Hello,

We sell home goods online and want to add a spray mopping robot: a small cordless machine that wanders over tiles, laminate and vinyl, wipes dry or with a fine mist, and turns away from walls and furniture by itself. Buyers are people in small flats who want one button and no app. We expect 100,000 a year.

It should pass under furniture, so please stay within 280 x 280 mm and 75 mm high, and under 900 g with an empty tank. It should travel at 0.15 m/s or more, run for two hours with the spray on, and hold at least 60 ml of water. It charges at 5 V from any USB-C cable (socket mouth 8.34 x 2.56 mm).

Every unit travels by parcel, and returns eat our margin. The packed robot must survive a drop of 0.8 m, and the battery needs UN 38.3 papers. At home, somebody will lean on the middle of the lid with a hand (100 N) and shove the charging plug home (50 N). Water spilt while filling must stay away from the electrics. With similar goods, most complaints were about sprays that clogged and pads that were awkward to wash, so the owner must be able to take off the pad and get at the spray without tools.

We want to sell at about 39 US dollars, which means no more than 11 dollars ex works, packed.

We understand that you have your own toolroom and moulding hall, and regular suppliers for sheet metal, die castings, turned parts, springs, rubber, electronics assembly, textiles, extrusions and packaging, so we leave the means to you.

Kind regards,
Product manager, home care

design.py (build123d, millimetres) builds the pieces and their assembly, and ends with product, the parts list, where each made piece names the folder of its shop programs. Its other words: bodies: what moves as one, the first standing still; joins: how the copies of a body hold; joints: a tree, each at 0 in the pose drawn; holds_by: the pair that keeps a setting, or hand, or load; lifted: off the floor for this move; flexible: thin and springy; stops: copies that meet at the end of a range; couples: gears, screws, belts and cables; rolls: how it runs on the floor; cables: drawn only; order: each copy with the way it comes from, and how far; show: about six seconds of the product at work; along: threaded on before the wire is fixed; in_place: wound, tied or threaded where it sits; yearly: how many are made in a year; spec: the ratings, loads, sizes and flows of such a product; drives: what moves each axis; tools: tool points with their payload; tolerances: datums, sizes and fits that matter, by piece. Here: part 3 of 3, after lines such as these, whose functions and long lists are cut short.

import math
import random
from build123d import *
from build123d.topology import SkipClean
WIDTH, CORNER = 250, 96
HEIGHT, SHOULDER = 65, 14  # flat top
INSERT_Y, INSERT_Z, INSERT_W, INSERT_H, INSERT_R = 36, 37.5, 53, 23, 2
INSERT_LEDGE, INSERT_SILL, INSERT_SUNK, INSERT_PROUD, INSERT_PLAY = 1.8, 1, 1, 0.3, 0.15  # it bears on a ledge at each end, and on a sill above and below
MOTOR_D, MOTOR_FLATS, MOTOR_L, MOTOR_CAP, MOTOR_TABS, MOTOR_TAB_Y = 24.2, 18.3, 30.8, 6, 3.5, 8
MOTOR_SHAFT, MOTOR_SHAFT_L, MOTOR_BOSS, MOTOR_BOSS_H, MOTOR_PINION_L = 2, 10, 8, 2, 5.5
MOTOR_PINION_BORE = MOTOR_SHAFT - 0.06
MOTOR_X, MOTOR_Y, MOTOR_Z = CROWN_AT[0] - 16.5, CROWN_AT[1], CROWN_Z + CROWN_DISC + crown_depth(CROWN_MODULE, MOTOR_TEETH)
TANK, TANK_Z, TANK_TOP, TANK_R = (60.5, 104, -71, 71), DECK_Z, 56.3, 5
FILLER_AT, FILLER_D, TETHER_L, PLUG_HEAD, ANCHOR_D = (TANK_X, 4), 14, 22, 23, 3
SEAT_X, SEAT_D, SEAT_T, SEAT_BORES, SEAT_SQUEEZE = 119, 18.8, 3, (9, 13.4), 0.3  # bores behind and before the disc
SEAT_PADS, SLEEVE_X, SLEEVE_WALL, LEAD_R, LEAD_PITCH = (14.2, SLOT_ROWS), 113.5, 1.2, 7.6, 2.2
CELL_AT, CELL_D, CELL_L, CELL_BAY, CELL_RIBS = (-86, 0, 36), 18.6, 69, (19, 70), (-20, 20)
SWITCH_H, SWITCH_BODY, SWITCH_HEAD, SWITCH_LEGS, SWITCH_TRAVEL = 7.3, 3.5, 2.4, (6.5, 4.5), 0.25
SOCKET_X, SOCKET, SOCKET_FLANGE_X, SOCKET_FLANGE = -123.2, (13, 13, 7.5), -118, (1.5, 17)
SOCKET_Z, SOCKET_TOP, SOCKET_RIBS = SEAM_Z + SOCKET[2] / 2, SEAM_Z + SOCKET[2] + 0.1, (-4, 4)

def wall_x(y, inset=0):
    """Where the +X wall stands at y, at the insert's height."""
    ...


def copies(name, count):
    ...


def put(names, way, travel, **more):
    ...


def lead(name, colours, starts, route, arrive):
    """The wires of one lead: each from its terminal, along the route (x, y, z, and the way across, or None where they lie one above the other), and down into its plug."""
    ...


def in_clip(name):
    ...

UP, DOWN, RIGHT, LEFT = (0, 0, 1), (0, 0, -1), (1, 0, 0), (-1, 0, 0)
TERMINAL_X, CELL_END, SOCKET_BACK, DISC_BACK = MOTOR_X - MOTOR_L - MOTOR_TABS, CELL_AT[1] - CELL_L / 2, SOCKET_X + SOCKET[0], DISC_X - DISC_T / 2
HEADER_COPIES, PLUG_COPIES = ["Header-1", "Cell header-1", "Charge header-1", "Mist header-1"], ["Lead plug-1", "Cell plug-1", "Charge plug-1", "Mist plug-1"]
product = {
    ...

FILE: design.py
    # Rails: 5 V 0.6 A from the USB-C socket (J1) to the charger U1; 3.7 V, 1.2 A at most, from the cell (BT1, with its thermistor) through the fuse F1.
    # Motor, 0.35 A and 0.6 at most: switch Q1 with shunt and diode, on J3. Mist disc, 0.35 A, pulsed 3 s on and 1 s off: switch Q2 with shunt and step-up coil T1, on J4.
    # The button SW1 steps the controller U2 through dry, wet and off; charging, a flat cell and a stall of 3 s stop motor and mist; a dry disc shows in its current, and stops the mist.
    "cables": [
        *lead("charge", ("red", "black"), [[(SOCKET_BACK, y, SOCKET_Z), (SOCKET_BACK + 1, y, SOCKET_Z)] for y in (-1.5, 1.5)],
              [(-103.5, -8, 25, 10), *in_clip("charge"), (-80, -66, 27, 55), (-56, -84, 42, 60), (-38, -100, 58, 60)], 215),
        *lead("cell", ("red", "black", "white"), [[(CELL_AT[0] + x, CELL_END, CELL_AT[2] + 1), (CELL_AT[0] + x, CELL_END - 2, CELL_AT[2] + 1)] for x in (-2, 0, 2)],
              [(-82, -46, 35, 30), *in_clip("cell"), (-50, -69, 38, 60), (-36, -71, 56, 60)], 135),
        *lead("motor", ("red", "black"), [[(TERMINAL_X, MOTOR_Y + y, MOTOR_Z), (TERMINAL_X - 1, MOTOR_Y + y, MOTOR_Z), (TERMINAL_X - 6 - y / 4, MOTOR_Y + y - 5, MOTOR_Z)] for y in (MOTOR_TAB_Y, -MOTOR_TAB_Y)],
              [(-54, -38, 52, 35), (-43, -42.5, 51, 75), *in_clip("motor"), (-17, -55, 57, 30)], 105),
        # this lead hangs in a loop, so that the spray head can be pulled out
        *lead("mist", ("red", "black"), [[(x, INSERT_Y - LEAD_R, INSERT_Z + side * LEAD_PITCH / 2) for x in (DISC_BACK, SEAT_X - 1, SEAT_X - 3)] for side in (-1, 1)],
              [(110, 23, 37, None), (108.5, 14, 29, None), (109.5, 0, 24.5, None), (111, -15, 30, 0), (110.5, -19, 46, 0), (107, -24, 58.5, -30), (99, -32, 59.8, -50), *in_clip("mist"), (60, -56, 59.8, -65), (38, -60, 60, -60)], 55),
    ],
    "order": [
        {"put": ["Chassis-1"]},
        {"group": "drive", "steps": [
            {"put": ["Gearbox base-1"]},
            put("Neck bush-1", DOWN, 10),
            {"group": "turret", "steps": [{"put": ["Turret housing-1"]}, put("Shaft bush-1", UP, 15), put("Neck shim-1", UP, 15)]},
            put("@turret", DOWN, 25),  # with silicone grease on neck and shim
            put("Neck circlip-1", UP, 20),
            {"group": "shaft", "steps": [{"put": ["Drive shaft-1"]}, put("Output gear-1", UP, 25)]},
            put("@shaft", UP, 35),
            put("Shaft pinion-1", DOWN, 20),
            {"group": "axle", "steps": [
                {"put": ["Axle-1"]},
                put("Axle crown-1", RIGHT, 50),
                put("Axle bush-1", RIGHT, 40), put("Axle bush-2", LEFT, 40), put("Axle washer-1", RIGHT, 35), put("Axle washer-2", LEFT, 35),
                {"group": "drive wheel", "steps": [{"put": ["Drive wheel half-2"]}, put("Drive wheel half-1", RIGHT, 10), put("Tyre-1", RIGHT, 30)]},
                put("@drive wheel", RIGHT, 35),
                put("Clutch flange-1", LEFT, 35),
                {"group": "slip wheel", "steps": [{"put": ["Slip wheel half-1"]}, put("Slip wheel half-2", LEFT, 10), put("Tyre-2", LEFT, 30)]},
                put("@slip wheel", LEFT, 35),
                put("Clutch washer-1", LEFT, 20), put("Clutch spring-1", LEFT, 20), put("Clutch cap-1", LEFT, 10), put("Wheel clip-1", (0, 1, 0), 10)]},
            put("@axle", DOWN, 30),
            put("Wheel plate-1", DOWN, 20), put(copies("Plate screw", 2), DOWN, 15),
            put(copies("Gear pin", 2), UP, 20), put("Middle gear-1", UP, 20), put("Crown gear-1", UP, 20), put("Motor foam-1", UP, 20),
            {"group": "motor", "steps": [{"put": ["Motor-1", "Motor shaft-1"]}, put("Motor pinion-1", RIGHT, 10)]},
            put("@motor", UP, 25),
            {"group": "lid", "steps": [{"put": ["Gearbox lid-1"]}, put("Shaft bush-2", DOWN, 12)]},
            put("@lid", UP, 20), put(copies("Lid screw", 3), UP, 20)]},
        put("@drive", UP, 60), put(copies("Gearbox screw", 4), UP, 25),
        {"group": "tank", "steps": [{"put": ["Tank-1"]}, put("Tank lid-1", UP, 30), put("Filler seal-1", UP, 10)]},
        put("@tank", UP, 45), put(copies("Tank screw", 2), UP, 20),
        put("Charging socket-1", UP, 35), put("Socket cap-1", LEFT, 20),  # the shell traps the cap's tether
        {"group": "board", "steps": [
            {"put": ["Main board-1"]},
            put(HEADER_COPIES, UP, 10), put("Switch body-1, Switch stem-1", UP, 10), put("Button-1", UP, 10)]},
        put("@board", UP, 20), put(copies("Board screw", 2), UP, 20),
        put("Cell-1", UP, 35), put("Cell foam-1", UP, 20),
        {"group": "shell", "steps": [{"put": ["Shell-1"]}, put("Button boot-1", UP, 10), put("Light pipe-1", DOWN, 45)]},
        put(["Lead plug-1", "Charge plug-1", "Mist plug-1"], UP, 15), put("Cell plug-1", UP, 15),  # the spray head's lead is passed in through the shell's window
        put("@shell", UP, 50), put(copies("Shell screw", 6), DOWN, 60),
        put("Wick spring-1", RIGHT, 25), put("Wick tube-1", RIGHT, 30), {"put": ["Wick-1"], "in_place": "threaded"},
        {"group": "spray head", "steps": [
            {"put": ["Disc retainer-1"]},
            {"group": "disc", "steps": [{"put": ["Disc seat-1"]}, put("Mist disc-1", RIGHT, 8)]},
            put("@disc", RIGHT, 15), put("Spray insert-1", RIGHT, 12)]},
        put("@spray head", RIGHT, 25),
        put("Filler plug-1", UP, 12),
        {"group": "carrier", "steps": [{"put": ["Pad carrier-1"]}, put(copies("Hook patch", 4), DOWN, 10)]},
        put("@carrier", DOWN, 20),
        {"group": "pad", "steps": [{"put": ["Pad backing-1"]}, put("Chenille pile-1", DOWN, 10)]},
        put("@pad", DOWN, 15),
    ],
    # The motor's shaft is smooth: the pinion holds by its fit alone
    "tolerances": {"Motor pinion": {"features": [{"at": [MOTOR_PINION_BORE / 2, 0, MOTOR_SHAFT_L - MOTOR_PINION_L / 2], "size": [-0.035, 0.03]}]}},
    "show": [
        {"move": {"button": SWITCH_TRAVEL}, "seconds": 0.3}, {"move": {"button": 0}, "seconds": 0.2},
        {"move": {"roll": 300}, "seconds": 1.5, "steady": True},
        {"move": {"turret": 360}, "seconds": 2.5},
        {"move": {"roll": 600}, "seconds": 1.5, "steady": True},
    ],
    "spec": {
        "size": [WIDTH, WIDTH, HEIGHT], "volts": 3.7, "watts": 2.7, "run_hours": 2,
        "grams": 700,
        "loads": [
            {"on": "Shell-1", "newtons": 100, "way": DOWN, "at": [0, 0, HEIGHT]},  # a hand leans on it
            {"on": "Charging socket-1", "newtons": 50, "way": RIGHT, "at": [SOCKET_X, 0, SOCKET_Z]},  # the plug is pushed home
        ],
        "flows": [{"of": "water", "bar": 0, "in": [*FILLER_AT, TANK_TOP - 3], "out": [wall_x(INSERT_Y, INSERT_SUNK), INSERT_Y, INSERT_Z]}],  # tank, wick, mesh, middle slot
    },
}
